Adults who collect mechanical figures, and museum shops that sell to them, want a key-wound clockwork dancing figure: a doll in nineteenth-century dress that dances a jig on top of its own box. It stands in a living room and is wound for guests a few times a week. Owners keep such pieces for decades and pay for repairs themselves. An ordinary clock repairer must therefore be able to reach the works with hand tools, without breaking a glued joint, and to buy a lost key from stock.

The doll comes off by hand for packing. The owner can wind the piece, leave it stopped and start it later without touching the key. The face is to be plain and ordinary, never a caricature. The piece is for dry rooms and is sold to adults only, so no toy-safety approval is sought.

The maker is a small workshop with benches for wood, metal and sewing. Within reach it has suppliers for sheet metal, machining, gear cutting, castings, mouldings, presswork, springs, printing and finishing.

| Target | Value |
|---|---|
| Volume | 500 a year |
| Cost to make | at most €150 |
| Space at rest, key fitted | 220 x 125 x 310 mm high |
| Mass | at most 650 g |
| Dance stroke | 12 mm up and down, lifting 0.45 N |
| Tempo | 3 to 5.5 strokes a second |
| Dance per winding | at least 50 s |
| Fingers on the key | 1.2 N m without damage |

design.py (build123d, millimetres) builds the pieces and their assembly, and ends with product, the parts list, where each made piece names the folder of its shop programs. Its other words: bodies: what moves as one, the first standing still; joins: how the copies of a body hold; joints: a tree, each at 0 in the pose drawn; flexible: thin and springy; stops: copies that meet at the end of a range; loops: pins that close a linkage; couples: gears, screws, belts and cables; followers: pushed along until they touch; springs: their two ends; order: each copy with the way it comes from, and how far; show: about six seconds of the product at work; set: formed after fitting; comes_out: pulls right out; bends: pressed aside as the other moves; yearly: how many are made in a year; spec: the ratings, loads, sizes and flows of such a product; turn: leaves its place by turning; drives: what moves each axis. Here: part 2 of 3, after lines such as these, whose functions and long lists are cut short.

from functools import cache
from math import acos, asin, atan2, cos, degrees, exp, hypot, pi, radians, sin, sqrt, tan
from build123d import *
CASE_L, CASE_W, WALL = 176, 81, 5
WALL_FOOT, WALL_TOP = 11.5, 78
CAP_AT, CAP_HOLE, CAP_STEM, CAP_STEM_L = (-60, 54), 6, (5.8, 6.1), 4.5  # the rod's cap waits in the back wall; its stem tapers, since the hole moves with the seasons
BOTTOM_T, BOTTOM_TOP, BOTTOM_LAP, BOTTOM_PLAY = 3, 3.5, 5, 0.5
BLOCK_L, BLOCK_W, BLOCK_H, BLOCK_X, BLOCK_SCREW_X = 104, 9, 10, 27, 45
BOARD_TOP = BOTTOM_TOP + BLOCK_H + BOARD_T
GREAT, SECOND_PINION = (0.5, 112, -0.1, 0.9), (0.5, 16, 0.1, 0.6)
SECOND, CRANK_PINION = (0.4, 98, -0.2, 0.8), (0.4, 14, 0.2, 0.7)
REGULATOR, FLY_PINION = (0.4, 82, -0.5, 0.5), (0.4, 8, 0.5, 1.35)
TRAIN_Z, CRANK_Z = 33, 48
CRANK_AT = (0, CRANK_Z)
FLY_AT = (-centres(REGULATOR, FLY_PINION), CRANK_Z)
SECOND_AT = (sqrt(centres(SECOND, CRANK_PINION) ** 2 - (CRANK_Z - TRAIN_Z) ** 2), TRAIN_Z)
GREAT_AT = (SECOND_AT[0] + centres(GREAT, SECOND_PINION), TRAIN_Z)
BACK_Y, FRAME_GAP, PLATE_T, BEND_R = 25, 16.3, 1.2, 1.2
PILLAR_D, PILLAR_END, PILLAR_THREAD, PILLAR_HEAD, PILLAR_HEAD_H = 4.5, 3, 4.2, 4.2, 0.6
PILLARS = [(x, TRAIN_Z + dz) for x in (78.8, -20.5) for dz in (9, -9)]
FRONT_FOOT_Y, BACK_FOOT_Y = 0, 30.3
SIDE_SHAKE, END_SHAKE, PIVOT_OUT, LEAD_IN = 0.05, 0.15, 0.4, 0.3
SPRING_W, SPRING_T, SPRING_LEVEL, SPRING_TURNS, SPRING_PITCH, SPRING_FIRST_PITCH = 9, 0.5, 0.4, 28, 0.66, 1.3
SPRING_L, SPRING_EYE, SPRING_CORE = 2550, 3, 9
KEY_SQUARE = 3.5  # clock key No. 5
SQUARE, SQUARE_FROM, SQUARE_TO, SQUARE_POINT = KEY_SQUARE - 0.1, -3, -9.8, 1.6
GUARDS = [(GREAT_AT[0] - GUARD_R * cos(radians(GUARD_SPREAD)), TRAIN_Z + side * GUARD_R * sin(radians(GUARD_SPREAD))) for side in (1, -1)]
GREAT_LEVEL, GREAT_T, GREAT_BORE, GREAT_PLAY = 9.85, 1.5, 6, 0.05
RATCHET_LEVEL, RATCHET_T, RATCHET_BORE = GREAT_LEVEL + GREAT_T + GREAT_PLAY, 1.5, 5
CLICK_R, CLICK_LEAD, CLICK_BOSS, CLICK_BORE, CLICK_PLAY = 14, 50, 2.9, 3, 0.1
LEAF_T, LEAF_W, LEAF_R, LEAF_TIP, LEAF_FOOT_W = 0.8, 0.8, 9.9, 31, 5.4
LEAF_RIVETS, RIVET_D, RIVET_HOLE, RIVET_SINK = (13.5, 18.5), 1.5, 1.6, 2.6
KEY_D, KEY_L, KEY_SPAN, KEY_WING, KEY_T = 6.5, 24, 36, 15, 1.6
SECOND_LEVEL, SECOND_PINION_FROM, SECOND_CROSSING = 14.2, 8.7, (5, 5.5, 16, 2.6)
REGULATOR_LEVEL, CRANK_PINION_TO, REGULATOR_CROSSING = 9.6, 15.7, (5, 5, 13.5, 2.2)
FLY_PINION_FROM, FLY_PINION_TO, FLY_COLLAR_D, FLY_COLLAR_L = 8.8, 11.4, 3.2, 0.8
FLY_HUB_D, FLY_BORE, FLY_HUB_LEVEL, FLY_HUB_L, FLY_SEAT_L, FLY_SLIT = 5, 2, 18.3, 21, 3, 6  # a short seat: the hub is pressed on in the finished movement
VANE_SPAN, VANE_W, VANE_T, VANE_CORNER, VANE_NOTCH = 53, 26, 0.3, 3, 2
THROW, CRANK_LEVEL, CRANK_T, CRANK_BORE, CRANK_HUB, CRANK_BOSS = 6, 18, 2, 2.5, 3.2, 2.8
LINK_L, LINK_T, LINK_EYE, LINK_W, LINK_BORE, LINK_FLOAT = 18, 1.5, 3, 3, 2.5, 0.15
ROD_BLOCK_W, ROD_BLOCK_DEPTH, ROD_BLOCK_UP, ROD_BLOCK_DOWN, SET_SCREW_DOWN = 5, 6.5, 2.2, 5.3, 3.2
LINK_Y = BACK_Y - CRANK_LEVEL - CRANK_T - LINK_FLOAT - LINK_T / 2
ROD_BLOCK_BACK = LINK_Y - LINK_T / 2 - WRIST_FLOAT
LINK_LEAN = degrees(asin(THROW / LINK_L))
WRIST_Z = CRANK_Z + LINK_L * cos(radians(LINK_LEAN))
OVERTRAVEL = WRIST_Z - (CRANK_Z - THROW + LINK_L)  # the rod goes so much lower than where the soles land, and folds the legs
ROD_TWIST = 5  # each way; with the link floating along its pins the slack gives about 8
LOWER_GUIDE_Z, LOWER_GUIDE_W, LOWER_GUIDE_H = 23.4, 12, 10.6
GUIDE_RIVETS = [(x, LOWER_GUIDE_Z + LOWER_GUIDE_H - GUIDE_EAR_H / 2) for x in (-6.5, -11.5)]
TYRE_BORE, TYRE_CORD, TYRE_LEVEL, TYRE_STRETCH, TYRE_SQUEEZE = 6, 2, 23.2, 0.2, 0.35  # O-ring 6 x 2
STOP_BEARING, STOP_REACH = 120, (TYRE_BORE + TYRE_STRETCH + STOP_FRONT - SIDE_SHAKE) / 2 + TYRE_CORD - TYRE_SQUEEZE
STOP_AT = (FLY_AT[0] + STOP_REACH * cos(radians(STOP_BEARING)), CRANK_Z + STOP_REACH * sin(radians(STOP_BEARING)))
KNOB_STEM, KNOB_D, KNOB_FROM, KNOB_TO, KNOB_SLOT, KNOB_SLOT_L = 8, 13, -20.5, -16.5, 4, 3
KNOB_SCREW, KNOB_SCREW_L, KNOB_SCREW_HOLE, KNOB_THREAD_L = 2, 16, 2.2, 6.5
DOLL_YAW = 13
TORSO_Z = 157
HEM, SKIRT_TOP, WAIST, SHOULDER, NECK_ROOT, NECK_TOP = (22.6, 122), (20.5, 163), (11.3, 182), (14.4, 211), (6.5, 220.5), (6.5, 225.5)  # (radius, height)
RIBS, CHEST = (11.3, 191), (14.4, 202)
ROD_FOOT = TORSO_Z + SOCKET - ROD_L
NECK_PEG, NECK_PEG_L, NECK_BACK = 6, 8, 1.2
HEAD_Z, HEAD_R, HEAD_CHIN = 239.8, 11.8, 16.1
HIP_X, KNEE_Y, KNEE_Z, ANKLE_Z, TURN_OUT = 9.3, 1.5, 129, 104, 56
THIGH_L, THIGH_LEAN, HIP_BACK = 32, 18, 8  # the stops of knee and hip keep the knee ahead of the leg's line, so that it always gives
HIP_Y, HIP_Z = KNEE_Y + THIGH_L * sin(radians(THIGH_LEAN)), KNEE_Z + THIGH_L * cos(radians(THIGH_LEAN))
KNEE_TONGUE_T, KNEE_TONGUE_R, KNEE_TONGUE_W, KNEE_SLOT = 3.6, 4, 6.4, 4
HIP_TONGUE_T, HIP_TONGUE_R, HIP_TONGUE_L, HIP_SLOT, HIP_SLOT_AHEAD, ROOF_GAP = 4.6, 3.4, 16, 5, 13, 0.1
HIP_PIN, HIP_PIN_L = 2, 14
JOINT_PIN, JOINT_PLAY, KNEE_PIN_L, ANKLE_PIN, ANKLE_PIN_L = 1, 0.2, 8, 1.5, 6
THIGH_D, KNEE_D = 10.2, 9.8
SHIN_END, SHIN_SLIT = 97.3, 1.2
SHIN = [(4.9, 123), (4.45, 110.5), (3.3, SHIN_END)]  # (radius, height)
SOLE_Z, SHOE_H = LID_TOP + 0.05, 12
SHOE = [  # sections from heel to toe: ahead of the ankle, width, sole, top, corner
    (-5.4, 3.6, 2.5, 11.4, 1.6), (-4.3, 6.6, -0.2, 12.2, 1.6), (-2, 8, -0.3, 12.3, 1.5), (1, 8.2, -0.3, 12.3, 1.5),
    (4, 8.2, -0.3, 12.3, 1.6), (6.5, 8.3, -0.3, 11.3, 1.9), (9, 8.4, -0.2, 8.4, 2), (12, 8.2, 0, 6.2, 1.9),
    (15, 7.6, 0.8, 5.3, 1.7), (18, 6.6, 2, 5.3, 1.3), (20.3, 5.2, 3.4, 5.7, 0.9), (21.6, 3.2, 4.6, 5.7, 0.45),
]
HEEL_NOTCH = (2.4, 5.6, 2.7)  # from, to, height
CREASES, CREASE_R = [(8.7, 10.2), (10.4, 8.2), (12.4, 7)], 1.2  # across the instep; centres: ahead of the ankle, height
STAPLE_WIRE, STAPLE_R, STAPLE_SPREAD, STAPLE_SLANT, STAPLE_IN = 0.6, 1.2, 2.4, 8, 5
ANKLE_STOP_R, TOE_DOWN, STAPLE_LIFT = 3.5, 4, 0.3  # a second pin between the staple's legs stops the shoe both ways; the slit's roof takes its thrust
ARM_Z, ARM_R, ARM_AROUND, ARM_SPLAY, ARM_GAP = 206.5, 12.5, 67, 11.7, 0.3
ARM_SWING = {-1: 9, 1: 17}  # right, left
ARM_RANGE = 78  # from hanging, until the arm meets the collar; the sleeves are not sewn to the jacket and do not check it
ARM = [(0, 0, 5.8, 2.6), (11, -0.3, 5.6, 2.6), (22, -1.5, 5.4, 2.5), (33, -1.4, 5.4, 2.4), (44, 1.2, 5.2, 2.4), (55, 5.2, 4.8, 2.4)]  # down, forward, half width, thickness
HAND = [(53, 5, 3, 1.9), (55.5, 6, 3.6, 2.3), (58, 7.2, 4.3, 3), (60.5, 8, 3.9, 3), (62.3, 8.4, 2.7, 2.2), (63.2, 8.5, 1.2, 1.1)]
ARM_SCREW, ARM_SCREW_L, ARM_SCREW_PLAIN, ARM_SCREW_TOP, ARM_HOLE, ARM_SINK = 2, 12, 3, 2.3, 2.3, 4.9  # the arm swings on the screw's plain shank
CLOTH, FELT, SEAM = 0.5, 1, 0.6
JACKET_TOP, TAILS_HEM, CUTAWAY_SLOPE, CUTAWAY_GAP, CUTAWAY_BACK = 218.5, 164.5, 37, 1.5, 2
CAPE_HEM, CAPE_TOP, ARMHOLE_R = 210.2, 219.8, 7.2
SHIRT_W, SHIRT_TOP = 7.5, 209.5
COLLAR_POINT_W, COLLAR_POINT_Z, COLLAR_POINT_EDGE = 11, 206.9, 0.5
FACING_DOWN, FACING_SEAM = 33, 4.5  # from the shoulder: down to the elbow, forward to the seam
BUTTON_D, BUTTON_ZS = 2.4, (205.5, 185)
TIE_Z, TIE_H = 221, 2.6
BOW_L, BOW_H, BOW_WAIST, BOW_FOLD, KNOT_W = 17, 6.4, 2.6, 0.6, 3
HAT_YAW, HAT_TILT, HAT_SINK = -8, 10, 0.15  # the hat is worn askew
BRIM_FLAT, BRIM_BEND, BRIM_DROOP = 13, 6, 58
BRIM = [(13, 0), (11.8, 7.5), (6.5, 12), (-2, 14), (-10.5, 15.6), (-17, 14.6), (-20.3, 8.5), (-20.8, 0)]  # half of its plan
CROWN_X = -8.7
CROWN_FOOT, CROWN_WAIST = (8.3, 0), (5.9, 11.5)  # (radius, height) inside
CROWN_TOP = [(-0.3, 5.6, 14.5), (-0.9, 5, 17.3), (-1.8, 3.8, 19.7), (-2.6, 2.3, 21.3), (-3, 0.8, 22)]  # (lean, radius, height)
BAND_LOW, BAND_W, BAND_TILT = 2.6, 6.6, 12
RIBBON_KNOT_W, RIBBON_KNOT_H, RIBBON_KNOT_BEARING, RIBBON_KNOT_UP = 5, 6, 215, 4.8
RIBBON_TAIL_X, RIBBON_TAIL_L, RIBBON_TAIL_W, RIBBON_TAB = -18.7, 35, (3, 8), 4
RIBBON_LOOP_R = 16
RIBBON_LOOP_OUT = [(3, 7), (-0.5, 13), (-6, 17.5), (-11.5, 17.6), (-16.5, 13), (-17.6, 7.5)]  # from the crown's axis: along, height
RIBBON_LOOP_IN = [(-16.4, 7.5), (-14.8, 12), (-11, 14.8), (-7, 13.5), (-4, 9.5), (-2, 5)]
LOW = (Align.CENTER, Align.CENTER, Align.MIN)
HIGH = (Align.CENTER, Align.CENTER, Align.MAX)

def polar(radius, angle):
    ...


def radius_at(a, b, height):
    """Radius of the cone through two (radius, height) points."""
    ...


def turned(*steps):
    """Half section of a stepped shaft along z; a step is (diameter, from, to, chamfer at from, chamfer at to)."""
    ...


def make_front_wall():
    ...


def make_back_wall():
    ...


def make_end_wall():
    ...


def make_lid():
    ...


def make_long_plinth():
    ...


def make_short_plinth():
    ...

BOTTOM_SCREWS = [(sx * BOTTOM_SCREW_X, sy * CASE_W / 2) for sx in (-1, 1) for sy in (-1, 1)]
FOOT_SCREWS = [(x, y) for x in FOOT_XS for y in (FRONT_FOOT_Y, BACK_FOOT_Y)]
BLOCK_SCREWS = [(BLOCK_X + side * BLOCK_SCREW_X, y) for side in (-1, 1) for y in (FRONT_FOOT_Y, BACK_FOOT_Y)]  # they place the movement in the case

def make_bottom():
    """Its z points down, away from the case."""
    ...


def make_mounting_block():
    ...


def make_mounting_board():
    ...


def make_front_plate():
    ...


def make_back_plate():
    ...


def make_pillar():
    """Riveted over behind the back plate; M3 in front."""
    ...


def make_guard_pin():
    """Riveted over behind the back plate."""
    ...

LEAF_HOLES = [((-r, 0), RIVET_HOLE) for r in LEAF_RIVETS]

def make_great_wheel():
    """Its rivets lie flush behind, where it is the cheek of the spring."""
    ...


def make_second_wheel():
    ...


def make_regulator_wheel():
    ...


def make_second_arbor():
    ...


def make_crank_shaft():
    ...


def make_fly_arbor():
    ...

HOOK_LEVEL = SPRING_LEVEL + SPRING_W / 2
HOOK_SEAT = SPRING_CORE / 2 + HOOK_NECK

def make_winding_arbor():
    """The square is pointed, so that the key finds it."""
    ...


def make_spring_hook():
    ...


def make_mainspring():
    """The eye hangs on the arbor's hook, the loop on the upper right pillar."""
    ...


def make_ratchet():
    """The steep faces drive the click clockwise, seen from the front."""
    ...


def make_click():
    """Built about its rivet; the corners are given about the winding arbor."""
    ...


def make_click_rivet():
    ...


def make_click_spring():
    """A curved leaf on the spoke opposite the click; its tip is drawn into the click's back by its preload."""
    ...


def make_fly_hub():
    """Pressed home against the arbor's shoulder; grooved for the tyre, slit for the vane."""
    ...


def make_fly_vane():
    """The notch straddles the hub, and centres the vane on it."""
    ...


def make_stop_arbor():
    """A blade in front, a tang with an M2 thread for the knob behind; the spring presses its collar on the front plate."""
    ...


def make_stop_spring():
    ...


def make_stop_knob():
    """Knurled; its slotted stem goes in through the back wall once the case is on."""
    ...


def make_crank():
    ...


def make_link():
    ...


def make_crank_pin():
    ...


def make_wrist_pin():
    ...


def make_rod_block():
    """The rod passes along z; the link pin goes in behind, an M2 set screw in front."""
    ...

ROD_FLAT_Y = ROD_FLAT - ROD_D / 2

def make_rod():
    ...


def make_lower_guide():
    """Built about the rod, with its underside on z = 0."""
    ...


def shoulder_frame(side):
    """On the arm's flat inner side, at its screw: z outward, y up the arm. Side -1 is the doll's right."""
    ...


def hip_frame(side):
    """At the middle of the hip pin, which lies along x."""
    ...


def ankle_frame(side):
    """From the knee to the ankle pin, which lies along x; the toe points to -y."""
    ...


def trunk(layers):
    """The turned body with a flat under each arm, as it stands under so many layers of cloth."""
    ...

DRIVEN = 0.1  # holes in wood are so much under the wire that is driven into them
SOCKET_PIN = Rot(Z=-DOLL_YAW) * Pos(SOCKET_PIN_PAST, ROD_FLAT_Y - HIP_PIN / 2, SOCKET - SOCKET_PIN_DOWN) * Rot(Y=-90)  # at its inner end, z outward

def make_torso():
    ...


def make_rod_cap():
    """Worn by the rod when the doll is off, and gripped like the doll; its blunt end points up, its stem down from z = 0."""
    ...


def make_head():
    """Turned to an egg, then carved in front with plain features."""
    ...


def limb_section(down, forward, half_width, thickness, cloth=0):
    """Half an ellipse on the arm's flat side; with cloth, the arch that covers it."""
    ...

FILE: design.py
@cache
def arm_form(cloth=0):
    """The right arm from its round top to the cuff, or the sleeve over it."""
    with BuildPart() as form:
        loft([limb_section(*row, cloth) for row in ARM])
        revolve(split(limb_section(*ARM[0], cloth), Plane.YZ, mode=Mode.PRIVATE), Axis.Z, 180)
    return form.part


@cache
def arm_solid():
    with BuildPart() as arm:
        add(arm_form())
        loft([limb_section(*row) for row in HAND])
    return arm.part


@cache
def make_right_arm():
    with BuildPart() as arm:
        add(arm_solid())
        with Locations((0, 0, ARM[0][3])):
            CounterSinkHole(ARM_HOLE / 2, ARM_SINK / 2, counter_sink_angle=90)
    return arm.part


def make_left_arm():
    return mirror(make_right_arm(), Plane.YZ)


HIP_TONGUE = (2 * HIP_TONGUE_R, HIP_TONGUE_R, THIGH_LEAN - HIP_BACK)  # width, radius, slope of its stop
KNEE_TONGUE = (KNEE_TONGUE_W, KNEE_TONGUE_R, THIGH_LEAN)


def tongue_top(width, radius, slope):
    return radius / cos(radians(slope)) + width / 2 * tan(radians(slope))


def tongue_outline(width, radius, slope, length):
    """About its pin: round toward -x, so that the joint folds; toward +x a rising flat, which stops on the slot's roof."""
    with BuildSketch() as tongue:
        Circle(radius)
        with Locations(Rot(Z=slope)):
            Rectangle(2 * radius, 2 * radius, align=(Align.MIN, Align.CENTER))
        Rectangle(width, length, align=(Align.CENTER, Align.MAX))
        Rectangle(width, 2 * length, mode=Mode.INTERSECT)
    return tongue.sketch


THIGH = [(THIGH_D / 2, -HIP_TONGUE_L), (KNEE_D / 2, -THIGH_L + KNEE_D / 2), (KNEE_D / 2, -THIGH_L - KNEE_D / 2)]
KNEE_ROOF = KNEE_TONGUE_R + ROOF_GAP


def make_thigh():
    """Built about the hip pin: a tongue above, a round-ended fork below."""
    with BuildPart() as thigh:
        with BuildSketch(Plane.XZ):
            Polygon((0, THIGH[0][1]), *THIGH, (0, THIGH[-1][1]), align=None)
        revolve(axis=Axis.Z)
        with BuildSketch(Plane.YZ):
            with Locations((0, -THIGH_L)):
                Rectangle(2 * THIGH_D, THIGH_L, align=(Align.CENTER, Align.MIN))
                Circle(KNEE_D / 2 - 0.1)
        extrude(amount=THIGH_D, both=True, mode=Mode.INTERSECT)
        with BuildSketch(Plane.YZ):
            add(tongue_outline(*HIP_TONGUE, HIP_TONGUE_L))
        extrude(amount=HIP_TONGUE_T / 2, both=True)
        with Locations((0, 0, KNEE_ROOF - THIGH_L)):
            Box(KNEE_SLOT, 2 * KNEE_D, 2 * KNEE_D, align=HIGH, mode=Mode.SUBTRACT)
        with Locations(Plane.YZ):
            Hole((HIP_PIN + JOINT_PLAY) / 2)
            with Locations((0, -THIGH_L)):
                Hole((JOINT_PIN - DRIVEN) / 2)
    return thigh.part


SHIN_SHOULDER = SHIN[0][1] - KNEE_Z
SLIT_ROOF = STAPLE_R + STAPLE_WIRE / 2 + STAPLE_LIFT
ANKLE_SWING = 2 * (STAPLE_SLANT + degrees(asin((STAPLE_R - STAPLE_WIRE / 2 - JOINT_PIN / 2) / ANKLE_STOP_R)))
ANKLE_STOP = (0, *polar(ANKLE_STOP_R, TOE_DOWN - ANKLE_SWING / 2 - 90))
ANKLE_PINS = [((0, 0, 0), ANKLE_PIN), (ANKLE_STOP, JOINT_PIN)]


@cache
def make_right_shin():
    """Built about the knee pin; the slit below is turned out, and takes the shoe's staple."""
    calf = [(r, z - KNEE_Z) for r, z in SHIN]
    with BuildPart() as shin:
        with BuildSketch(Plane.XZ):
            with BuildLine():
                ThreePointArc(*calf)
                Polyline(calf[-1], (0, calf[-1][1]), (0, calf[0][1]), calf[0])
            make_face()
        revolve(axis=Axis.Z)
        with BuildSketch(Plane((0, 0, 0), x_dir=(0, -1, 0), z_dir=(-1, 0, 0))):
            add(tongue_outline(*KNEE_TONGUE, -SHIN_SHOULDER))
        extrude(amount=KNEE_TONGUE_T / 2, both=True)
        with Locations(Plane.YZ):
            Hole((JOINT_PIN + JOINT_PLAY) / 2)
        with Locations(ankle_frame(-1) * Pos(Z=SLIT_ROOF)):
            Box(SHIN_SLIT, KNEE_D, 2 * KNEE_D, align=HIGH, mode=Mode.SUBTRACT)
        for at, d in ANKLE_PINS:
            with Locations(ankle_frame(-1) * Pos(at) * Rot(Y=90)):
                Hole((d - DRIVEN) / 2)
    return shin.part


def make_left_shin():
    return mirror(make_right_shin(), Plane.YZ)


STAPLE_HOLE = STAPLE_WIRE - DRIVEN


def make_shoe():
    """A heeled boot with an upturned toe, standing on z = 0 under the ankle."""
    start, end, height = HEEL_NOTCH
    with BuildPart() as shoe:
        for ahead, width, sole, top, corner in SHOE:
            with BuildSketch(Plane.XZ.offset(ahead)):
                with Locations((0, (sole + top) / 2)):
                    RectangleRounded(width, top - sole, corner)
        loft()
        Box(4 * SHOE_H, 4 * SHOE_H, SHOE_H, align=LOW, mode=Mode.INTERSECT)
        with BuildSketch(Plane.YZ) as notch:
            Polygon((-start, -1), (-end - 0.7, -1), (-end + 1.2, height), (-start, height), align=None)
            fillet(notch.vertices().group_by(Axis.Y)[-1], 1.1)
            with Locations([(-ahead, z) for ahead, z in CREASES]):
                Circle(CREASE_R)
        extrude(amount=SHOE_H, both=True, mode=Mode.SUBTRACT)
        with Locations([(0, side * STAPLE_SPREAD, SHOE_H) for side in (-1, 1)]):
            Cylinder(STAPLE_HOLE / 2, STAPLE_IN + 0.3, align=HIGH, mode=Mode.SUBTRACT)
    return shoe.part


STAPLE_APEX = STAPLE_R / sin(radians(STAPLE_SLANT))
STAPLE_KNEE = STAPLE_APEX - STAPLE_SPREAD / tan(radians(STAPLE_SLANT))
STAPLE_END = SOLE_Z + SHOE_H - STAPLE_IN - ANKLE_Z


def make_ankle_staple():
    """Built about the ankle pin, on which its eye hangs."""
    with BuildPart() as staple:
        with BuildLine(Plane.YZ):
            FilletPolyline((-STAPLE_SPREAD, STAPLE_END), (-STAPLE_SPREAD, STAPLE_KNEE), (0, STAPLE_APEX), (STAPLE_SPREAD, STAPLE_KNEE), (STAPLE_SPREAD, STAPLE_END),
                           radius=STAPLE_R)
        with BuildSketch(Plane.XY.offset(STAPLE_END)):
            with Locations((0, -STAPLE_SPREAD)):
                Circle(STAPLE_WIRE / 2)
        sweep()
    return staple.part


# ================================================================ Clothes
# A piece that is cut flat and wrapped is its inner skin, thickened outward.

def cone_skin(a, b, low, high, lift=0, seam_at=90):
    """The cone through two (radius, height) points between two heights, lifted off it by so much, and open at a seam."""
    out = Vector(b[1] - a[1], 0, a[0] - b[0]).normalized() * lift
    line = Edge.make_line(*(Vector(radius_at(a, b, z), 0, z) + out for z in (low, high)))
    return Face.revolve(line, 360 - SEAM, Axis.Z).rotate(Axis.Z, seam_at + SEAM / 2)


def on_torso(*points):
    return [(r, z - TORSO_Z) for r, z in points]


def cloth_over(skin, thickness=CLOTH, centre=None):
    """Thickens the skin away from the given point, or from the z axis."""
    face = skin.faces().sort_by(SortBy.AREA)[-1]
    middle = face.position_at(0.5, 0.5)
    away = middle - (Vector(0, 0, middle.Z) if centre is None else Vector(centre))
    with BuildPart() as piece:
        add(Solid.thicken(skin, thickness if face.normal_at(middle).dot(away) > 0 else -thickness))
    return piece.part


def skirt_skin():
    return cone_skin(*on_torso(HEM, SKIRT_TOP), HEM[1] - TORSO_Z, SKIRT_TOP[1] - TORSO_Z)


def make_skirt():
    return cloth_over(skirt_skin())


def jacket_tails_skin():
    """The jacket below the waist, cut away in front."""
    waist = WAIST[1] - TORSO_Z
    with BuildPart() as cutaway:
        with BuildSketch(Plane.XZ.offset(-CUTAWAY_BACK)):
            fall = 2 * SKIRT_TOP[0] * tan(radians(CUTAWAY_SLOPE))
            Polygon((0, waist + CUTAWAY_GAP), (-2 * SKIRT_TOP[0], waist + CUTAWAY_GAP - fall), (2 * SKIRT_TOP[0], waist + CUTAWAY_GAP - fall), align=None)
        extrude(amount=2 * SKIRT_TOP[0])
    return (cone_skin(*on_torso(SKIRT_TOP, WAIST), TAILS_HEM - TORSO_Z, waist - CLOTH / 2, seam_at=-90) - cutaway.part).face()


def make_jacket_tails():
    return cloth_over(jacket_tails_skin())


def bodice(layer, low, high, width, front):
    """One layer of cloth stretched over the front or the back of the trunk."""
    with BuildPart() as panel:
        add(trunk(layer))
        add(trunk(layer - 1), mode=Mode.SUBTRACT)
        with Locations((0, 0, low - TORSO_Z)):
            Box(width, 2 * CHEST[0], high - low, align=(Align.CENTER, Align.MAX if front else Align.MIN, Align.MIN), mode=Mode.INTERSECT)
    return panel.part


def make_jacket_front():
    return bodice(1, WAIST[1], JACKET_TOP, 4 * CHEST[0], front=True)


def make_jacket_back():
    return bodice(1, WAIST[1], JACKET_TOP, 4 * CHEST[0], front=False)


def make_shirt_front():
    return bodice(2, WAIST[1] + CLOTH, SHIRT_TOP, SHIRT_W, front=True)


COLLAR_POINT_R = CHEST[0] + 2 * CLOTH
COLLAR_POINT = [(0, COLLAR_POINT_Z - SHIRT_TOP), (COLLAR_POINT_W / 2, -COLLAR_POINT_EDGE), (COLLAR_POINT_W / 2, 0), (-COLLAR_POINT_W / 2, 0),
                (-COLLAR_POINT_W / 2, -COLLAR_POINT_EDGE)]


def make_collar_point():
    """The collar's end, which laps over the top of the shirt front."""
    with BuildPart() as lap:
        with BuildSketch():
            Circle(COLLAR_POINT_R + CLOTH)
            Circle(COLLAR_POINT_R, mode=Mode.SUBTRACT)
        extrude(amount=COLLAR_POINT_W, both=True)
        with BuildSketch(Plane.XZ):
            Polygon(*COLLAR_POINT, align=None)
        extrude(amount=2 * COLLAR_POINT_R, mode=Mode.INTERSECT)
    return lap.part


def cape_collar_skin():
    with BuildPart() as armholes:
        with Locations([shoulder_frame(side) for side in (-1, 1)]):
            Cylinder(ARMHOLE_R, ARM_R)
    return (cone_skin(*on_torso(SHOULDER, NECK_ROOT), CAPE_HEM - TORSO_Z, CAPE_TOP - TORSO_Z, CLOTH, seam_at=-90) - armholes.part).face()


def make_cape_collar():
    return cloth_over(cape_collar_skin())


def make_right_sleeve():
    return arm_form(CLOTH)  # covers the arm's rounded side and leaves its flat side bare


def make_left_sleeve():
    return mirror(arm_form(CLOTH), Plane.YZ)


SLEEVE = [(down, forward, half_width + CLOTH, thickness + CLOTH) for down, forward, half_width, thickness in ARM]


@cache
def make_right_facing():
    """A wedge of the shirt's cloth, turned out along the front of the sleeve from elbow to cuff."""
    with BuildPart() as facing:
        loft([limb_section(*row, CLOTH) for row in SLEEVE])
        with Locations((FACING_SEAM, -FACING_DOWN)):
            Box(FACING_DOWN, FACING_DOWN, FACING_DOWN, align=(Align.MIN, Align.MAX, Align.CENTER), mode=Mode.INTERSECT)
    return facing.part


def make_left_facing():
    return mirror(make_right_facing(), Plane.YZ)


def make_neck_band():
    with BuildPart() as band:
        with BuildSketch(Plane.YZ):
            with Locations((NECK_TOP[0], 0)):
                Rectangle(CLOTH, TIE_H, align=Align.MIN)
        revolve(axis=Axis.Z, revolution_arc=360 - SEAM)
    return band.part


BOW_REACH = BOW_L / 2 - BOW_FOLD - CLOTH
BOW_DEPTH = 2 * (BOW_FOLD + CLOTH)


def make_bow():
    """A waisted strip whose ends fold back to its middle."""
    with BuildPart() as bow:
        with BuildSketch():
            SlotCenterToCenter(2 * BOW_REACH, BOW_DEPTH)
            SlotCenterToCenter(2 * BOW_REACH, 2 * BOW_FOLD, mode=Mode.SUBTRACT)
            Rectangle(SEAM, BOW_DEPTH, align=(Align.CENTER, Align.MIN), mode=Mode.SUBTRACT)
        extrude(amount=BOW_H / 2, both=True)
        with BuildSketch(Plane.XZ):
            for side in (-1, 1):
                Polygon(*[(side * x, side * z) for x, z in ((-KNOT_W / 2, BOW_WAIST / 2), (KNOT_W / 2, BOW_WAIST / 2), (BOW_REACH, BOW_H / 2), (BOW_REACH, BOW_H),
                                                            (-BOW_REACH, BOW_H), (-BOW_REACH, BOW_H / 2))], align=None)
        extrude(amount=BOW_DEPTH, both=True, mode=Mode.SUBTRACT)
    return bow.part


KNOT_H = BOW_WAIST + BOW_DEPTH - 0.6
BOW_KNOT, RIBBON_KNOT = (KNOT_W, KNOT_H, BOW_DEPTH), (RIBBON_KNOT_W, RIBBON_KNOT_H, 2 * BOW_FOLD)


def knot(width, height, depth):
    """A strip, folded into a flat ring of that inner height and depth, with its ends behind."""
    with BuildPart() as ring:
        with BuildSketch(Plane.YZ):
            SlotOverall(height + 2 * CLOTH, depth + 2 * CLOTH, rotation=90)
            SlotOverall(height, depth, rotation=90, mode=Mode.SUBTRACT)
            Rectangle(depth, SEAM / 2, align=(Align.MIN, Align.CENTER), mode=Mode.SUBTRACT)
        extrude(amount=width / 2, both=True)
    return ring.part


def make_bow_knot():
    return knot(*BOW_KNOT)


def make_ribbon_knot():
    return knot(*RIBBON_KNOT)


def hat_brim_skin():
    """Flat over the head, drooping on both sides."""
    corner = BRIM_FLAT / 2 + BRIM_BEND * tan(radians(BRIM_DROOP / 2))
    out, down = polar(2 * BRIM_FLAT, -BRIM_DROOP)
    with BuildLine() as arch:
        FilletPolyline((-corner - out, down), (-corner, 0), (corner, 0), (corner + out, down), radius=BRIM_BEND)
    with BuildPart() as plan:
        with BuildSketch():
            with BuildLine():
                Spline(*BRIM, *[(x, -y) for x, y in BRIM[-2:0:-1]], periodic=True)
            make_face()
        extrude(amount=3 * BRIM_FLAT, both=True)
    return Shell((Shell.extrude(Plane.YZ.offset(-3 * BRIM_FLAT) * arch.wire(), (6 * BRIM_FLAT, 0, 0)) & plan.part).faces())


def make_hat_brim():
    return cloth_over(hat_brim_skin(), FELT, centre=(0, 0, -HEAD_R))


def crown_block(grow=0):
    """The block on which the crown is shaped: a cone with a soft top that leans to the doll's right."""
    with BuildPart() as block:
        loft([Face(Wire.make_circle(r + grow, Plane.XY.offset(z))) for r, z in (CROWN_FOOT, CROWN_WAIST)])
        rows = [(0, *CROWN_WAIST), *CROWN_TOP]
        rises = [0, 0.1, 0.3, 0.6, 0.85, 1]
        loft([Face(Wire.make_circle(r + grow * sqrt(1 - 0.95 * rise ** 2), Plane((lean, 0, z + grow * rise)))) for (lean, r, z), rise in zip(rows, rises)])
    return block.part


def make_hat_crown():
    with BuildPart() as crown:
        add(crown_block(FELT))
        add(crown_block(), mode=Mode.SUBTRACT)
    return crown.part


BAND_CONE = [(r + FELT, z) for r, z in (CROWN_FOOT, CROWN_WAIST)]


def hat_band_skin():
    with BuildPart() as strip:
        with Locations(Pos(Z=BAND_LOW) * Rot(Y=-BAND_TILT)):
            Box(4 * CROWN_FOOT[0], 4 * CROWN_FOOT[0], BAND_W, align=LOW)
    return (cone_skin(*BAND_CONE, 0, CROWN_WAIST[1], seam_at=180) & strip.part).face()


def make_hat_band():
    return cloth_over(hat_band_skin())


def ribbon_loop_skin():
    """The ribbon's short end, which springs up from the band and curls back; its root lies on y = 0."""
    with BuildPart() as outline:
        with BuildSketch(Plane.XZ):
            with BuildLine():
                Spline(*RIBBON_LOOP_OUT)
                Line(RIBBON_LOOP_OUT[-1], RIBBON_LOOP_IN[0])
                Spline(*RIBBON_LOOP_IN)
                Line(RIBBON_LOOP_IN[-1], RIBBON_LOOP_OUT[0])
            make_face()
        extrude(amount=2 * RIBBON_LOOP_R, both=True)
    with BuildLine() as curl:
        flat = Line((RIBBON_LOOP_R, 0), (-RIBBON_LOOP_R / 2, 0))
        JernArc(flat @ 1, flat % 1, RIBBON_LOOP_R, -60)
    return Shell((Shell.extrude(curl.wire(), (0, 0, 2 * RIBBON_LOOP_R)) & outline.part).faces())


def make_ribbon_loop():
    return cloth_over(ribbon_loop_skin(), centre=(0, RIBBON_LOOP_R, 0))


RIBBON_FOLD = 1


def ribbon_tail_outline():
    """The long end below its fold, hanging plumb from the tilted brim."""
    top, end = (w / 2 for w in RIBBON_TAIL_W)
    start = -RIBBON_FOLD - CLOTH
    across, down = Vector(polar(1, -HAT_TILT)), Vector(polar(RIBBON_TAIL_L, -92 - HAT_TILT))
    return [(-top, start), tuple(down - across * end)[:2], tuple(down + across * end)[:2], (top, start)]


def make_ribbon_tail():
    with BuildPart() as tail:
        with BuildSketch(Plane.YZ) as tab:
            drop = RIBBON_FOLD + CLOTH
            with BuildLine():
                Polyline((0, -drop), (CLOTH, -drop))
                RadiusArc((CLOTH, -drop), (drop, -CLOTH), RIBBON_FOLD)
                Polyline((drop, -CLOTH), (drop + RIBBON_TAB, -CLOTH), (drop + RIBBON_TAB, 0), (drop, 0))
                RadiusArc((0, -drop), (drop, 0), drop)
            make_face()
        extrude(amount=RIBBON_TAIL_W[0] / 2, both=True)
        with BuildSketch(Plane.XZ):
            Polygon(*ribbon_tail_outline(), align=None)
        extrude(amount=CLOTH, dir=(0, 1, 0))
    return tail.part


# ================================================================ Bought parts

def make_key():
    """Clock key No. 5; the socket's floor lies on z = 0 and opens toward +z."""
    socket = SQUARE_FROM - SQUARE_TO - 0.3
    with BuildPart() as key:
        revolve(turned((KEY_D, socket - KEY_L, socket, 1, LEAD_IN)), Axis.Z)
        Box(KEY_SQUARE, KEY_SQUARE, socket, align=LOW, mode=Mode.SUBTRACT)
        with BuildSketch(Plane.XZ):
            with Locations((0, socket - KEY_L - 1)):
                Rectangle(KEY_SPAN - KEY_WING, KEY_WING / 2)
                with GridLocations(KEY_SPAN - KEY_WING, 0, 2, 1):
                    Circle(KEY_WING / 2)
                    Circle(KEY_WING / 4, mode=Mode.SUBTRACT)
        extrude(amount=KEY_T / 2, both=True)
    return key.part


def wood_screw(d, length, countersunk):
    head = [(d / 2, -d / 2), (d, 0), (0, 0)] if countersunk else [(d / 2, 0), (d, 0), (0.9 * d, 0.35 * d), (0.55 * d, 0.62 * d), (0, 0.7 * d)]
    with BuildPart() as screw:
        with BuildSketch(Plane.XZ):
            Polygon((0, -length), (0.1, -length), (d / 2, 1.2 * d - length), *head, align=None)
        revolve(axis=Axis.Z)
        with Locations((0, 0, head[-1][1])):
            Box(2 * d, 0.25 * d, 0.6 * d, mode=Mode.SUBTRACT)
    return screw.part


def make_bottom_screw():
    return wood_screw(2, 8, countersunk=True)


def make_foot_screw():
    return wood_screw(2.5, 12, countersunk=False)


def make_shoulder_screw():
    return wood_screw(ARM_SCREW, ARM_SCREW_L, countersunk=True)


def make_knob_screw():
    with BuildPart() as screw:
        revolve(turned((KNOB_SCREW, -KNOB_SCREW_L, 0, 0.2, 0), (2 * KNOB_SCREW, 0, 1.6, 0, 0.6)), Axis.Z)
        with Locations((0, 0, 1.6)):
            with PolarLocations(0, 2, angular_range=180):
                Box(2.2, 0.5, 2, mode=Mode.SUBTRACT)
    return screw.part


def make_fly_tyre():
    with BuildPart() as ring:
        Torus((TYRE_BORE + TYRE_STRETCH + TYRE_CORD) / 2, TYRE_CORD / 2)
    return ring.part


def make_set_screw():
    with BuildPart() as screw:
        revolve(turned((2, -3, 0, 0.25, 0)), Axis.Z)
        with BuildSketch():
            RegularPolygon(0.45, 6, major_radius=False)
        extrude(amount=-1.2, mode=Mode.SUBTRACT)
    return screw.part


def make_pillar_nut():
    with BuildPart() as nut:
        with BuildSketch():
            RegularPolygon(2.75, 6, major_radius=False)
            Circle(PILLAR_END / 2, mode=Mode.SUBTRACT)
        extrude(amount=2.4)
        revolve(turned((6.4, 0, 2.4, 0.4, 0.4)), Axis.Z, mode=Mode.INTERSECT)
    return nut.part


def make_leaf_rivet():
    """Its countersunk head lies in the great wheel; it is closed over the click spring."""
    with BuildPart() as rivet:
        revolve(turned((RIVET_D, -LEAF_T - GREAT_T, 0), (2.6, 0, 0.9, 0, 0.7)), Axis.Z)
        with Locations((0, 0, -LEAF_T - GREAT_T)):
            Cone(RIVET_SINK / 2, 0, RIVET_SINK / 2, align=LOW)
    return rivet.part


def make_guide_rivet():
    grip = 2 * PLATE_T
    with BuildPart() as rivet:
        revolve(turned((2.6, -grip - 0.9, -grip, 0.7, 0), (RIVET_D, -grip, 0), (2.6, 0, 0.9, 0, 0.7)), Axis.Z)
    return rivet.part


def dowel(d, length):
    with BuildPart() as pin:
        revolve(turned((d, 0, length, d / 10, d / 10)), Axis.Z)
    return pin.part


def make_hip_pin():
    return dowel(HIP_PIN, HIP_PIN_L)


def make_knee_pin():
    return dowel(JOINT_PIN, KNEE_PIN_L)


def make_ankle_pin():
    return dowel(ANKLE_PIN, ANKLE_PIN_L)


def make_ankle_stop_pin():
    return dowel(JOINT_PIN, ANKLE_PIN_L)


def make_button():
    with BuildPart() as button:
        Sphere(BUTTON_D / 2, arc_size1=0, align=LOW)
    return button.part


# ================================================================ Assembly

def on_arbor(at, level=0, turn=0):
    """Places a piece of the movement: its z points to the front."""
    return Pos(at[0], BACK_Y - level, at[1]) * Rot(X=90) * Rot(Z=turn)


def meshed(wheel, wheel_at, wheel_turn, pinion, pinion_at):
    """How far the pinion is turned, so that its leaves stand in the wheel's gaps."""
    bearing = degrees(atan2(pinion_at[1] - wheel_at[1], pinion_at[0] - wheel_at[0]))
    return bearing + 180 - (180 - wheel[1] * (bearing - wheel_turn)) / pinion[1]


SECOND_TURN = meshed(GREAT, GREAT_AT, 0, SECOND_PINION, SECOND_AT)
CRANK_TURN = meshed(SECOND, SECOND_AT, 0, CRANK_PINION, CRANK_AT)
FLY_TURN = meshed(REGULATOR, CRANK_AT, 0, FLY_PINION, FLY_AT)
CLICK_AT = (GREAT_AT[0] + CLICK_R, TRAIN_Z)
CRANK_PIN_AT = (-THROW, CRANK_Z)
STOP = on_arbor(STOP_AT, 0, STOP_BEARING)
GREAT_FACE = GREAT_LEVEL + GREAT_T
DOLL = Pos(Z=TORSO_Z) * Rot(Z=DOLL_YAW)
SIDES = {"right": -1, "left": 1}
HIPS = [DOLL * hip_frame(side) for side in SIDES.values()]
KNEES = [hip * Pos(0, KNEE_Y - HIP_Y, KNEE_Z - HIP_Z) for hip in HIPS]
ANKLES = [knee * ankle_frame(side) for knee, side in zip(KNEES, SIDES.values())]
SHOULDERS = [DOLL * shoulder_frame(side) * Rot(Z=ARM_SWING[side]) for side in SIDES.values()]
BOW = DOLL * Pos(0, -NECK_TOP[0] - 2 * CLOTH - BOW_DEPTH / 2, TIE_Z + TIE_H / 2 + 0.3 - TORSO_Z)
HEAD = DOLL * Pos(0, NECK_BACK, HEAD_Z - TORSO_Z)
HAT = Pos(HEAD.position) * Rot(Z=HAT_YAW) * Rot(Y=-HAT_TILT) * Pos(Z=HEAD_R - HAT_SINK)
CROWN = HAT * Pos(CROWN_X, 0, FELT)
CROWN_SLOPE = degrees(atan2(CROWN_FOOT[0] - CROWN_WAIST[0], CROWN_WAIST[1]))
LOOP = CROWN * Pos(Y=-BAND_CONE[0][0]) * Rot(X=-CROWN_SLOPE) * Pos(Y=-CLOTH)
HAT_KNOT = CROWN * Rot(Z=RIBBON_KNOT_BEARING + 90) * Pos(Y=-BAND_CONE[0][0]) * Rot(X=-CROWN_SLOPE) * Pos(0, -2 * CLOTH - BOW_FOLD, RIBBON_KNOT_UP)
BUTTONS = [DOLL * Pos(0, -r - 2 * CLOTH, z - TORSO_Z) * Rot(X=90) for r, z in zip((CHEST[0], WAIST[0]), BUTTON_ZS)]

if __name__ == "__main__":
    end_wall, long_plinth, short_plinth, block = make_end_wall(), make_long_plinth(), make_short_plinth(), make_mounting_block()
    pillar, nut, leaf_rivet, button = make_pillar(), make_pillar_nut(), make_leaf_rivet(), make_button()
    bottom_screw, foot_screw, guard_pin, guide_rivet = make_bottom_screw(), make_foot_screw(), make_guard_pin(), make_guide_rivet()
    thigh, shoe, staple, shoulder_screw = make_thigh(), make_shoe(), make_ankle_staple(), make_shoulder_screw()
    hip_pin, knee_pin, ankle_pin, ankle_stop_pin = make_hip_pin(), make_knee_pin(), make_ankle_pin(), make_ankle_stop_pin()
    assembly = Compound(children=[
        Pos(0, -(CASE_W - WALL) / 2, WALL_FOOT) * make_front_wall(),  # Front wall-1
        Pos(0, (CASE_W - WALL) / 2, WALL_FOOT) * make_back_wall(),  # Back wall-1
        *[Pos(side * (CASE_L - WALL) / 2, 0, WALL_FOOT) * Rot(Z=90) * end_wall for side in (-1, 1)],  # End wall
        Pos(Z=WALL_TOP) * make_lid(),  # Lid-1
        Pos(CAP_AT[0], CASE_W / 2, CAP_AT[1]) * Rot(X=-90) * make_rod_cap(),  # Rod cap-1
        *[Rot(Z=turn) * Pos(Y=CASE_W / 2) * long_plinth for turn in (180, 0)],  # Long plinth
        *[Rot(Z=turn) * Pos(Y=CASE_L / 2) * short_plinth for turn in (90, -90)],  # Short plinth
        Pos(Z=BOTTOM_TOP - BOTTOM_T) * Rot(X=180) * make_bottom(),  # Bottom-1
        *[Pos(x, y, BOTTOM_TOP - BOTTOM_T) * Rot(X=180) * bottom_screw for x, y in BOTTOM_SCREWS + BLOCK_SCREWS],  # Bottom screw
        *[Pos(BLOCK_X, y, BOTTOM_TOP + BLOCK_H) * block for y in (FRONT_FOOT_Y, BACK_FOOT_Y)],  # Mounting block
        Pos(Z=BOARD_TOP) * make_mounting_board(),  # Mounting board-1
        *[Pos(x, y, BOARD_TOP + PLATE_T) * foot_screw for x, y in FOOT_SCREWS],  # Foot screw
        on_arbor((0, 0)) * make_back_plate(),  # Back plate-1
        on_arbor((0, 0), FRAME_GAP) * make_front_plate(),  # Front plate-1
        *[on_arbor(at) * pillar for at in PILLARS],  # Pillar
        *[on_arbor(at, FRAME_GAP + PLATE_T, 30) * nut for at in PILLARS],  # Pillar nut, thread lock
        *[on_arbor(at) * guard_pin for at in GUARDS],  # Guard pin
        on_arbor(GREAT_AT) * make_winding_arbor(),  # Winding arbor-1
        on_arbor(GREAT_AT, HOOK_LEVEL) * Rot(X=90) * Pos(Z=HOOK_SEAT) * make_spring_hook(),  # Spring hook-1
        on_arbor(GREAT_AT, SPRING_LEVEL) * make_mainspring(),  # Mainspring-1
        on_arbor(GREAT_AT, GREAT_LEVEL) * make_great_wheel(),  # Great wheel-1
        on_arbor(GREAT_AT, RATCHET_LEVEL) * make_ratchet(),  # Ratchet-1
        on_arbor(CLICK_AT, GREAT_FACE + CLICK_PLAY / 2) * make_click(),  # Click-1
        on_arbor(CLICK_AT, GREAT_FACE) * make_click_rivet(),  # Click rivet-1
        on_arbor(GREAT_AT, GREAT_FACE) * make_click_spring(),  # Click spring-1
        *[on_arbor(GREAT_AT, GREAT_FACE + LEAF_T) * Pos(at) * leaf_rivet for at, d in LEAF_HOLES],  # Leaf rivet
        on_arbor(GREAT_AT, SQUARE_TO) * make_key(),  # Key-1

        on_arbor(SECOND_AT, 0, SECOND_TURN) * make_second_arbor(),  # Second arbor-1
        on_arbor(SECOND_AT, SECOND_LEVEL) * make_second_wheel(),  # Second wheel-1
        on_arbor(CRANK_AT, 0, CRANK_TURN) * make_crank_shaft(),  # Crank shaft-1
        on_arbor(CRANK_AT, REGULATOR_LEVEL) * make_regulator_wheel(),  # Regulator wheel-1
        on_arbor(FLY_AT, 0, FLY_TURN) * make_fly_arbor(),  # Fly arbor-1
        on_arbor(FLY_AT, FLY_HUB_LEVEL, 130) * make_fly_hub(),  # Fly hub-1
        on_arbor(FLY_AT, FLY_HUB_LEVEL + FLY_HUB_L - FLY_SLIT - VANE_NOTCH + VANE_W / 2, 130) * Rot(X=90) * Pos(Z=-VANE_T / 2) * make_fly_vane(),  # Fly vane-1
        on_arbor(FLY_AT, TYRE_LEVEL) * make_fly_tyre(),  # Fly tyre-1
        STOP * make_stop_arbor(),  # Stop arbor-1
        STOP * make_stop_spring(),  # Stop spring-1
        STOP * make_stop_knob(),  # Stop knob-1
        STOP * Pos(Z=KNOB_FROM) * Rot(X=180) * make_knob_screw(),  # Knob screw-1
        on_arbor(CRANK_AT, CRANK_LEVEL, 180) * make_crank(),  # Crank-1
        on_arbor(CRANK_PIN_AT, CRANK_LEVEL + CRANK_T) * make_crank_pin(),  # Crank pin-1
        Pos(0, ROD_BLOCK_BACK, WRIST_Z) * Rot(X=-90) * make_wrist_pin(),  # Wrist pin-1
        on_arbor(CRANK_PIN_AT, BACK_Y - LINK_Y, 90 - LINK_LEAN) * Pos(X=LINK_L / 2) * make_link(),  # Link-1
        Pos(Z=WRIST_Z) * make_rod_block(),  # Rod block-1
        Pos(0, ROD_FLAT_Y - 3, WRIST_Z - SET_SCREW_DOWN) * Rot(X=90) * make_set_screw(),  # Set screw, thread lock-1
        Pos(Z=ROD_FOOT) * make_rod(),  # Rod-1
        Pos(Z=LOWER_GUIDE_Z) * make_lower_guide(),  # Lower guide-1
        *[on_arbor(at, FRAME_GAP + 2 * PLATE_T) * guide_rivet for at in GUIDE_RIVETS],  # Guide rivet
        DOLL * make_torso(),  # Torso-1
        DOLL * SOCKET_PIN * hip_pin,  # Socket pin-1
        HEAD * make_head(),  # Head-1
        SHOULDERS[0] * make_right_arm(),  # Right arm-1
        SHOULDERS[1] * make_left_arm(),  # Left arm-1
        *[at * Pos(Z=ARM_SCREW_TOP) * shoulder_screw for at in SHOULDERS],  # Shoulder screw
        *[at * Rot(X=-THIGH_LEAN) * thigh for at in HIPS],  # Thigh
        *[at * Rot(Y=90) * Pos(Z=-HIP_PIN_L / 2) * hip_pin for at in HIPS],  # Hip pin
        KNEES[0] * make_right_shin(),  # Right shin-1
        KNEES[1] * make_left_shin(),  # Left shin-1
        *[at * Rot(Y=90) * Pos(Z=-KNEE_PIN_L / 2) * knee_pin for at in KNEES],  # Knee pin
        *[at * Pos(Z=SOLE_Z - ANKLE_Z) * shoe for at in ANKLES],  # Shoe
        *[at * staple for at in ANKLES],  # Ankle staple
        *[at * Rot(Y=90) * Pos(Z=-ANKLE_PIN_L / 2) * ankle_pin for at in ANKLES],  # Ankle pin
        *[at * Pos(ANKLE_STOP) * Rot(Y=90) * Pos(Z=-ANKLE_PIN_L / 2) * ankle_stop_pin for at in ANKLES],  # Ankle stop pin
        DOLL * make_skirt(),  # Skirt-1
        DOLL * make_jacket_tails(),  # Jacket tails-1
        DOLL * make_jacket_front(),  # Jacket front-1
        DOLL * make_jacket_back(),  # Jacket back-1
        DOLL * make_shirt_front(),  # Shirt front-1
        *[at * button for at in BUTTONS],  # Button
        DOLL * make_cape_collar(),  # Cape collar-1
        DOLL * Pos(Z=SHIRT_TOP - TORSO_Z) * make_collar_point(),  # Collar point-1
        SHOULDERS[0] * make_right_sleeve(),  # Right sleeve-1
        SHOULDERS[1] * make_left_sleeve(),  # Left sleeve-1
        SHOULDERS[0] * make_right_facing(),  # Right facing-1
        SHOULDERS[1] * make_left_facing(),  # Left facing-1
        DOLL * Pos(Z=TIE_Z - TORSO_Z) * make_neck_band(),  # Neck band-1
        BOW * make_bow(),  # Bow-1
        BOW * make_bow_knot(),  # Bow knot-1
        HAT * make_hat_brim(),  # Hat brim-1
        CROWN * make_hat_crown(),  # Hat crown-1
        CROWN * make_hat_band(),  # Hat band-1
        HAT_KNOT * make_ribbon_knot(),  # Ribbon knot-1
        LOOP * make_ribbon_loop(),  # Ribbon loop-1
        HAT * Pos(RIBBON_TAIL_X, -RIBBON_TAB) * make_ribbon_tail(),  # Ribbon tail-1
    ])


def made(material, finish, *names, **more):
    return {name: {"folder": name.lower().replace(" ", "_"), "material": material, "finish": finish, **more} for name in names}


def own_thread(d, length, plain=0.5):
    return [{"male": True, "d": d, "pitch": -0.45 * d, "from": [0, 0, -plain], "to": [0, 0, -length]}]


def point(place):
    return list(place.position)


def way(place, local):
    return list((place * Pos(local)).position - place.position)


def copies(name, count):
    return [f"{name}-{k + 1}" for k in range(count)]


def arbor_hinge(name, on, moves, at, level, **more):
    return {"name": name, "type": "hinge", "on": on, "moves": moves, "at": point(on_arbor(at, level)), "axis": [0, 1, 0], **more}


def pinned(name, on, moves, place, axis, span, **more):
    return {"name": name, "type": "hinge", "on": on, "moves": moves, "at": point(place), "axis": way(place, axis), "range": span, **more}


def put(*names, by=None, travel=30, **more):
    return {"put": list(names), **({"from": by, "travel": travel} if by else {}), **more}


UP, DOWN, FRONT, BACK = [0, 0, 1], [0, 0, -1], [0, -1, 0], [0, 1, 0]
BROWN, PLUM, RED, TAN, CHECK = "#5c3a2a fabric", "#7a2c45 fabric", "#c8453c fabric", "#b98a5c fabric", "#94653c fabric"
HAT_BROWN, BLACK = "#7d4c28 felt", "#1e1e1c paint"
LEAF = on_arbor(GREAT_AT, GREAT_FACE + LEAF_T / 2)
LEGS = list(enumerate(SIDES, 1))
RUNNING = {"stop": 90}
LIFTED = {"after": {**RUNNING, "crank": 90}, "holds_by": "load"}  # the legs hang free; the lid pushes them up as the rod comes down
STEP = [(0, -5), (4, -5), (18, TOE_DOWN), (0, -3), (0, 0), (26, -4), (35, -14), (26, -4)]


def dance(strokes):
    """The hips follow the soles on the lid. The link twists the doll to and fro once a stroke, and the arms lag behind it."""
    steps = []
    for k in range(4 * strokes):
        twist = round(ROD_TWIST * cos(radians(90 * k)))
        legs = {f"{side} {joint}": angle for side in SIDES for joint, angle in zip(("knee", "ankle"), STEP[k % len(STEP)])}
        arms = {f"{side} shoulder": hand * (ARM_SWING[hand] + twist) for side, hand in SIDES.items()}
        steps.append({"move": {"crank": 90 * (k + 1), "rod.turn": twist, **legs, **arms}, "seconds": 0.06, "steady": True})
    return steps


product = {
    "name": "Clockwork jig dancer toy",
    "yearly": 500,
    "pieces": {
        **made("mahogany", "#9a4a1e varnished mahogany", "Front wall", "Back wall", "End wall", "Lid"),
        **made("walnut", "#5a2e18 varnished walnut", "Long plinth", "Short plinth"),
        **made("plywood", "plywood", "Bottom", "Mounting board"),
        **made("beech", "beech", "Mounting block"),
        **made("brass C260", "brass", "Front plate", "Back plate", "Great wheel", "Second wheel", "Regulator wheel", "Ratchet", "Fly vane", "Crank", "Link",
               "Lower guide"),
        **made("brass C260", "brass", "Pillar", set=True, threads=[{"male": True, "d": 3, "pitch": 0.5, "from": [0, 0, FRAME_GAP + PLATE_T], "to": [0, 0, FRAME_GAP + PILLAR_THREAD]}]),
        **made("brass C360", "brass", "Fly hub", "Rod block", "Stop knob"),
        **made("steel C45", "steel", "Winding arbor", "Second arbor", "Crank shaft", "Fly arbor", "Click"),
        **made("free-cutting steel 11SMnPb30", "steel", "Spring hook", "Crank pin", "Wrist pin"),
        **made("free-cutting steel 11SMnPb30", "steel", "Stop arbor",
               threads=[{"male": False, "d": KNOB_SCREW, "pitch": 0.4, "from": [0, 0, SQUARE_TO], "to": [0, 0, SQUARE_TO + KNOB_THREAD_L]}]),
        **made("cold-heading steel C10C", "steel", "Click rivet", "Guard pin", set=True),
        **made("spring steel", "blued steel", "Click spring", flexible=True),
        **made("spring steel", "steel", "Rod", "Stop spring", "Ankle staple"),
        **made("pine", "#c99a62 pine", "Torso", "Rod cap"),
        **made("maple", BLACK, "Head", "Right arm", "Left arm", "Thigh", "Right shin", "Left shin", "Shoe"),
        **made("fabric", PLUM, "Skirt", "Hat band", "Ribbon knot", "Ribbon loop", "Ribbon tail"),
        **made("fabric", BROWN, "Jacket tails", "Jacket front", "Jacket back", "Right sleeve", "Left sleeve"),
        **made("fabric", TAN, "Cape collar", "Collar point"),
        **made("fabric", CHECK, "Shirt front", "Right facing", "Left facing"),
        **made("fabric", RED, "Neck band", "Bow", "Bow knot"),
        **made("felt", HAT_BROWN, "Hat brim", "Hat crown"),
        "Mainspring": {"bought": f"clock mainspring {SPRING_W} x {SPRING_T} x {SPRING_L}, loop end", "material": "spring steel", "finish": "blued steel", "grams": 90, "flexible": True},
        "Key": {"bought": "clock key No. 5, 3.5 mm square", "material": "brass", "finish": "brass", "grams": 11},
        "Bottom screw": {"bought": "WOOD 2x8"},
        "Foot screw": {"bought": "round-head wood screw DIN 96 2.5x12", "material": "steel", "finish": "steel", "threads": own_thread(2.5, 12)},
        "Knob screw": {"bought": f"ISO7045 M{KNOB_SCREW}x{KNOB_SCREW_L}"},
        "Fly tyre": {"bought": f"ORING {TYRE_BORE}x{TYRE_CORD}", "material": "rubber NBR"},
        "Set screw, thread lock": {"bought": "ISO4026 M2x3"},
        "Pillar nut, thread lock": {"bought": "ISO4032 M3"},
        "Leaf rivet": {"bought": f"countersunk solid rivet {RIVET_D} x 4", "material": "steel", "finish": "steel", "set": True},
        "Guide rivet": {"bought": f"RIVET {RIVET_D}x{2 * PLATE_T}"},
        "Hip pin": {"bought": f"ISO2338 {HIP_PIN}x{HIP_PIN_L}"},
        "Socket pin": {"bought": f"ISO2338 {HIP_PIN}x{HIP_PIN_L}"},
        "Knee pin": {"bought": f"ISO2338 {JOINT_PIN}x{KNEE_PIN_L}"},
        "Ankle pin": {"bought": f"ISO2338 {ANKLE_PIN}x{ANKLE_PIN_L}", "finish": "blackened steel"},
        "Ankle stop pin": {"bought": f"ISO2338 {JOINT_PIN}x{ANKLE_PIN_L}"},
        "Shoulder screw": {"bought": f"countersunk wood screw DIN 97 {ARM_SCREW}x{ARM_SCREW_L}", "material": "steel", "finish": "steel",
                           "threads": own_thread(ARM_SCREW, ARM_SCREW_L, ARM_SCREW_PLAIN)},
        "Button": {"bought": f"doll's button {BUTTON_D} mm, flat back", "material": "glass", "finish": "#2a2420 plastic"},  # glossy black glass
    },
    "bodies": {
        "case": ["Front wall-1"],
        "great wheel": ["Great wheel-1", "Click rivet-1", "Click spring-1", *copies("Leaf rivet", 2)],
        "winding arbor": ["Winding arbor-1", "Spring hook-1", "Ratchet-1"],
        "key": ["Key-1"],
        "click": ["Click-1"],
        "second arbor": ["Second arbor-1", "Second wheel-1"],
        "crank": ["Crank shaft-1", "Regulator wheel-1", "Crank-1", "Crank pin-1"],
        "fly": ["Fly arbor-1", "Fly hub-1", "Fly vane-1", "Fly tyre-1"],
        "stop": ["Stop arbor-1", "Stop knob-1", "Knob screw-1"],
        "link": ["Link-1"],
        "rod": ["Rod-1", "Rod block-1", "Set screw, thread lock-1", "Wrist pin-1", "Torso-1", "Socket pin-1", "Head-1", *copies("Shoulder screw", 2), *copies("Hip pin", 2),
                "Skirt-1", "Jacket tails-1", "Jacket front-1", "Jacket back-1", "Shirt front-1", *copies("Button", 2), "Cape collar-1", "Collar point-1", "Neck band-1",
                "Bow-1", "Bow knot-1", "Hat brim-1", "Hat crown-1", "Hat band-1", "Ribbon knot-1", "Ribbon loop-1", "Ribbon tail-1"],
        **{f"{side} arm": [f"{side.title()} arm-1", f"{side.title()} sleeve-1", f"{side.title()} facing-1"] for side in SIDES},
        **{f"{side} thigh": [f"Thigh-{k}", f"Knee pin-{k}"] for k, side in LEGS},
        **{f"{side} shin": [f"{side.title()} shin-1", f"Ankle pin-{k}", f"Ankle stop pin-{k}"] for k, side in LEGS},
        **{f"{side} foot": [f"Shoe-{k}", f"Ankle staple-{k}"] for k, side in LEGS},
    },
    "joins": [
        *[[wall, f"End wall-{k}", "glue"] for wall in ("Front wall-1", "Back wall-1") for k in (1, 2)],
        ["Lid-1", "Front wall-1", "glue"], ["Lid-1", "Back wall-1", "glue"],
        ["Long plinth-1", "Front wall-1", "glue"], ["Long plinth-2", "Back wall-1", "glue"],
        *[[f"Short plinth-{k}", f"End wall-{k}", "glue"] for k in (1, 2)],
        *[[f"Mounting block-{k}", "Bottom-1", "glue"] for k in (1, 2)],
        *[[post, "Back plate-1", "stake"] for post in copies("Pillar", 4) + copies("Guard pin", 2)],
        *[[rivet, "Click spring-1", "stake"] for rivet in copies("Leaf rivet", 2)],
        ["Spring hook-1", "Winding arbor-1", "press"], ["Ratchet-1", "Winding arbor-1", "press"], ["Click rivet-1", "Great wheel-1", "stake"],
        ["Second wheel-1", "Second arbor-1", "press"], ["Regulator wheel-1", "Crank shaft-1", "press"], ["Crank-1", "Crank shaft-1", "press"],
        ["Crank pin-1", "Crank-1", "press"], ["Wrist pin-1", "Rod block-1", "press"],
        ["Fly hub-1", "Fly arbor-1", "press"],
        ["Fly vane-1", "Fly hub-1", "solder"],  # soft solder
        ["Torso-1", "Rod-1", "press"],  # a push fit of about 25 N: the doll lifts off by hand; it sits on the rod's end, and its pin on the flat
        ["Rod cap-1", "Back wall-1", "press"],  # pulled out by hand, and put on the rod when the doll is off
        ["Socket pin-1", "Torso-1", "press"], ["Head-1", "Torso-1", "glue"],
        *[join for k, side in LEGS for join in ([f"Hip pin-{k}", "Torso-1", "press"], [f"Knee pin-{k}", f"Thigh-{k}", "press"], [f"Ankle staple-{k}", f"Shoe-{k}", "press"],
                                                [f"Ankle pin-{k}", f"{side.title()} shin-1", "press"], [f"Ankle stop pin-{k}", f"{side.title()} shin-1", "press"],
                                                [f"{side.title()} sleeve-1", f"{side.title()} arm-1", "glue"], [f"{side.title()} facing-1", f"{side.title()} sleeve-1", "glue"])],
        *[[f"{name}-1", "Torso-1", "glue"] for name in ("Skirt", "Jacket tails", "Jacket front", "Jacket back", "Neck band")],
        ["Jacket front-1", "Jacket back-1", "sew"], ["Shirt front-1", "Jacket front-1", "glue"], ["Cape collar-1", "Jacket back-1", "sew"],
        *[[button, "Shirt front-1", "glue"] for button in copies("Button", 2)],
        ["Collar point-1", "Shirt front-1", "glue"], ["Bow knot-1", "Neck band-1", "sew"], ["Bow-1", "Bow knot-1", "sew"],
        ["Hat brim-1", "Head-1", "glue"], ["Hat crown-1", "Hat brim-1", "sew"], ["Hat band-1", "Hat crown-1", "sew"],
        ["Ribbon knot-1", "Hat band-1", "sew"], ["Ribbon loop-1", "Hat band-1", "sew"], ["Ribbon tail-1", "Hat brim-1", "sew"],
    ],
    "joints": [
        arbor_hinge("great wheel", "case", "great wheel", GREAT_AT, GREAT_LEVEL),
        arbor_hinge("wind", "great wheel", "winding arbor", GREAT_AT, GREAT_LEVEL),  # the click lets it turn one way only, until the coil is tight
        arbor_hinge("click", "great wheel", "click", CLICK_AT, GREAT_FACE, range=[-1, 10]),
        {"name": "key", "type": "slide", "on": "winding arbor", "moves": "key", "at": point(on_arbor(GREAT_AT, SQUARE_TO)), "axis": BACK, "range": [0, 20], "comes_out": True},
        arbor_hinge("second arbor", "case", "second arbor", SECOND_AT, SECOND_LEVEL),
        arbor_hinge("stop", "case", "stop", STOP_AT, FRAME_GAP, holds_by=["Stop arbor-1", "Front plate-1"]),
        arbor_hinge("crank", "case", "crank", CRANK_AT, CRANK_LEVEL, after=RUNNING),
        arbor_hinge("fly", "case", "fly", FLY_AT, FLY_PINION_FROM),
        arbor_hinge("link", "crank", "link", CRANK_PIN_AT, BACK_Y - LINK_Y),
        {"name": "rod", "type": "turn-slide", "on": "case", "moves": "rod", "at": [0, 0, WRIST_Z], "axis": UP,
         "range": {"slide": [-OVERTRAVEL, 2 * THROW - OVERTRAVEL], "turn": [-ROD_TWIST, ROD_TWIST]}},
        *[joint for k, side in LEGS for joint in (
            pinned(f"{side} hip", "rod", f"{side} thigh", HIPS[k - 1], (-1, 0, 0), [-HIP_BACK, 45], **LIFTED),
            pinned(f"{side} knee", f"{side} thigh", f"{side} shin", KNEES[k - 1], (1, 0, 0), [0, 80], **LIFTED),
            pinned(f"{side} ankle", f"{side} shin", f"{side} foot", ANKLES[k - 1], (1, 0, 0), [round(TOE_DOWN - ANKLE_SWING), TOE_DOWN], **LIFTED, slack=True),
            pinned(f"{side} shoulder", "rod", f"{side} arm", SHOULDERS[k - 1], (0, 0, -SIDES[side]),
                   [end * ARM_RANGE + SIDES[side] * ARM_SWING[SIDES[side]] for end in (-1, 1)], holds_by="hand"))],
    ],
    "stops": [stop for k, side in LEGS for stop in (
        {"joint": f"{side} hip", "at": -HIP_BACK, "between": [f"Thigh-{k}", "Torso-1"]},
        {"joint": f"{side} knee", "at": 0, "between": [f"{side.title()} shin-1", f"Thigh-{k}"]},
        *[{"joint": f"{side} ankle", "at": end, "between": [f"Ankle staple-{k}", f"Ankle stop pin-{k}"]} for end in (round(TOE_DOWN - ANKLE_SWING), TOE_DOWN)])],
    "loops": [{"between": ["link", "rod"], "type": "ball", "at": [0, LINK_Y, WRIST_Z]}],  # a plain pin in an oversize eye, with end float
    "couples": [  # counted from the crank; the power runs from the great wheel to the crank and on to the fly
        {"follows": "second arbor", "drive": "crank", "ratio": -CRANK_PINION[1] / SECOND[1], "between": ["Second wheel-1", "Crank shaft-1"]},
        {"follows": "great wheel", "drive": "second arbor", "ratio": -SECOND_PINION[1] / GREAT[1], "between": ["Great wheel-1", "Second arbor-1"]},
        {"follows": "fly", "drive": "crank", "ratio": -REGULATOR[1] / FLY_PINION[1], "between": ["Fly arbor-1", "Regulator wheel-1"]},
    ],
    "followers": [{"joint": "click", "between": ["Click-1", "Ratchet-1"], "toward": -1},
                  *[{"joint": f"{side} hip", "between": [f"Shoe-{k}", "Lid-1"], "toward": -1} for k, side in LEGS]],
    "bends": [["Click spring-1", "Click-1"], ["Fly tyre-1", "Stop arbor-1"], *[["Skirt-1", limb] for limb in (*copies("Thigh", 2), "Right shin-1", "Left shin-1")]],
    # The wound spring is the only supply: there are no cables, boards or sensors.
    # It gives 560 N mm fully wound and 325 after five turns: through 49 : 1 at 80 %, 9.2 to 5.3 N mm at the crank.
    # The doll's 46 g ask 2.9 N mm, and 3.9 to start against friction. The fly holds 5 to 3.6 strokes a second for 57 seconds.
    # The stop presses 2 N on the tyre and holds 4 N mm at the fly, where the spring gives 0.9 at most.
    # The spring turns the winding arbor, which drives the crank through ratchet, click and two meshes; the drive is rated there
    "drives": [{"joint": "crank", "by": ["Mainspring-1", "Winding arbor-1"], "rated": 0.0053, "peak": 0.0092, "speed": 1800}],
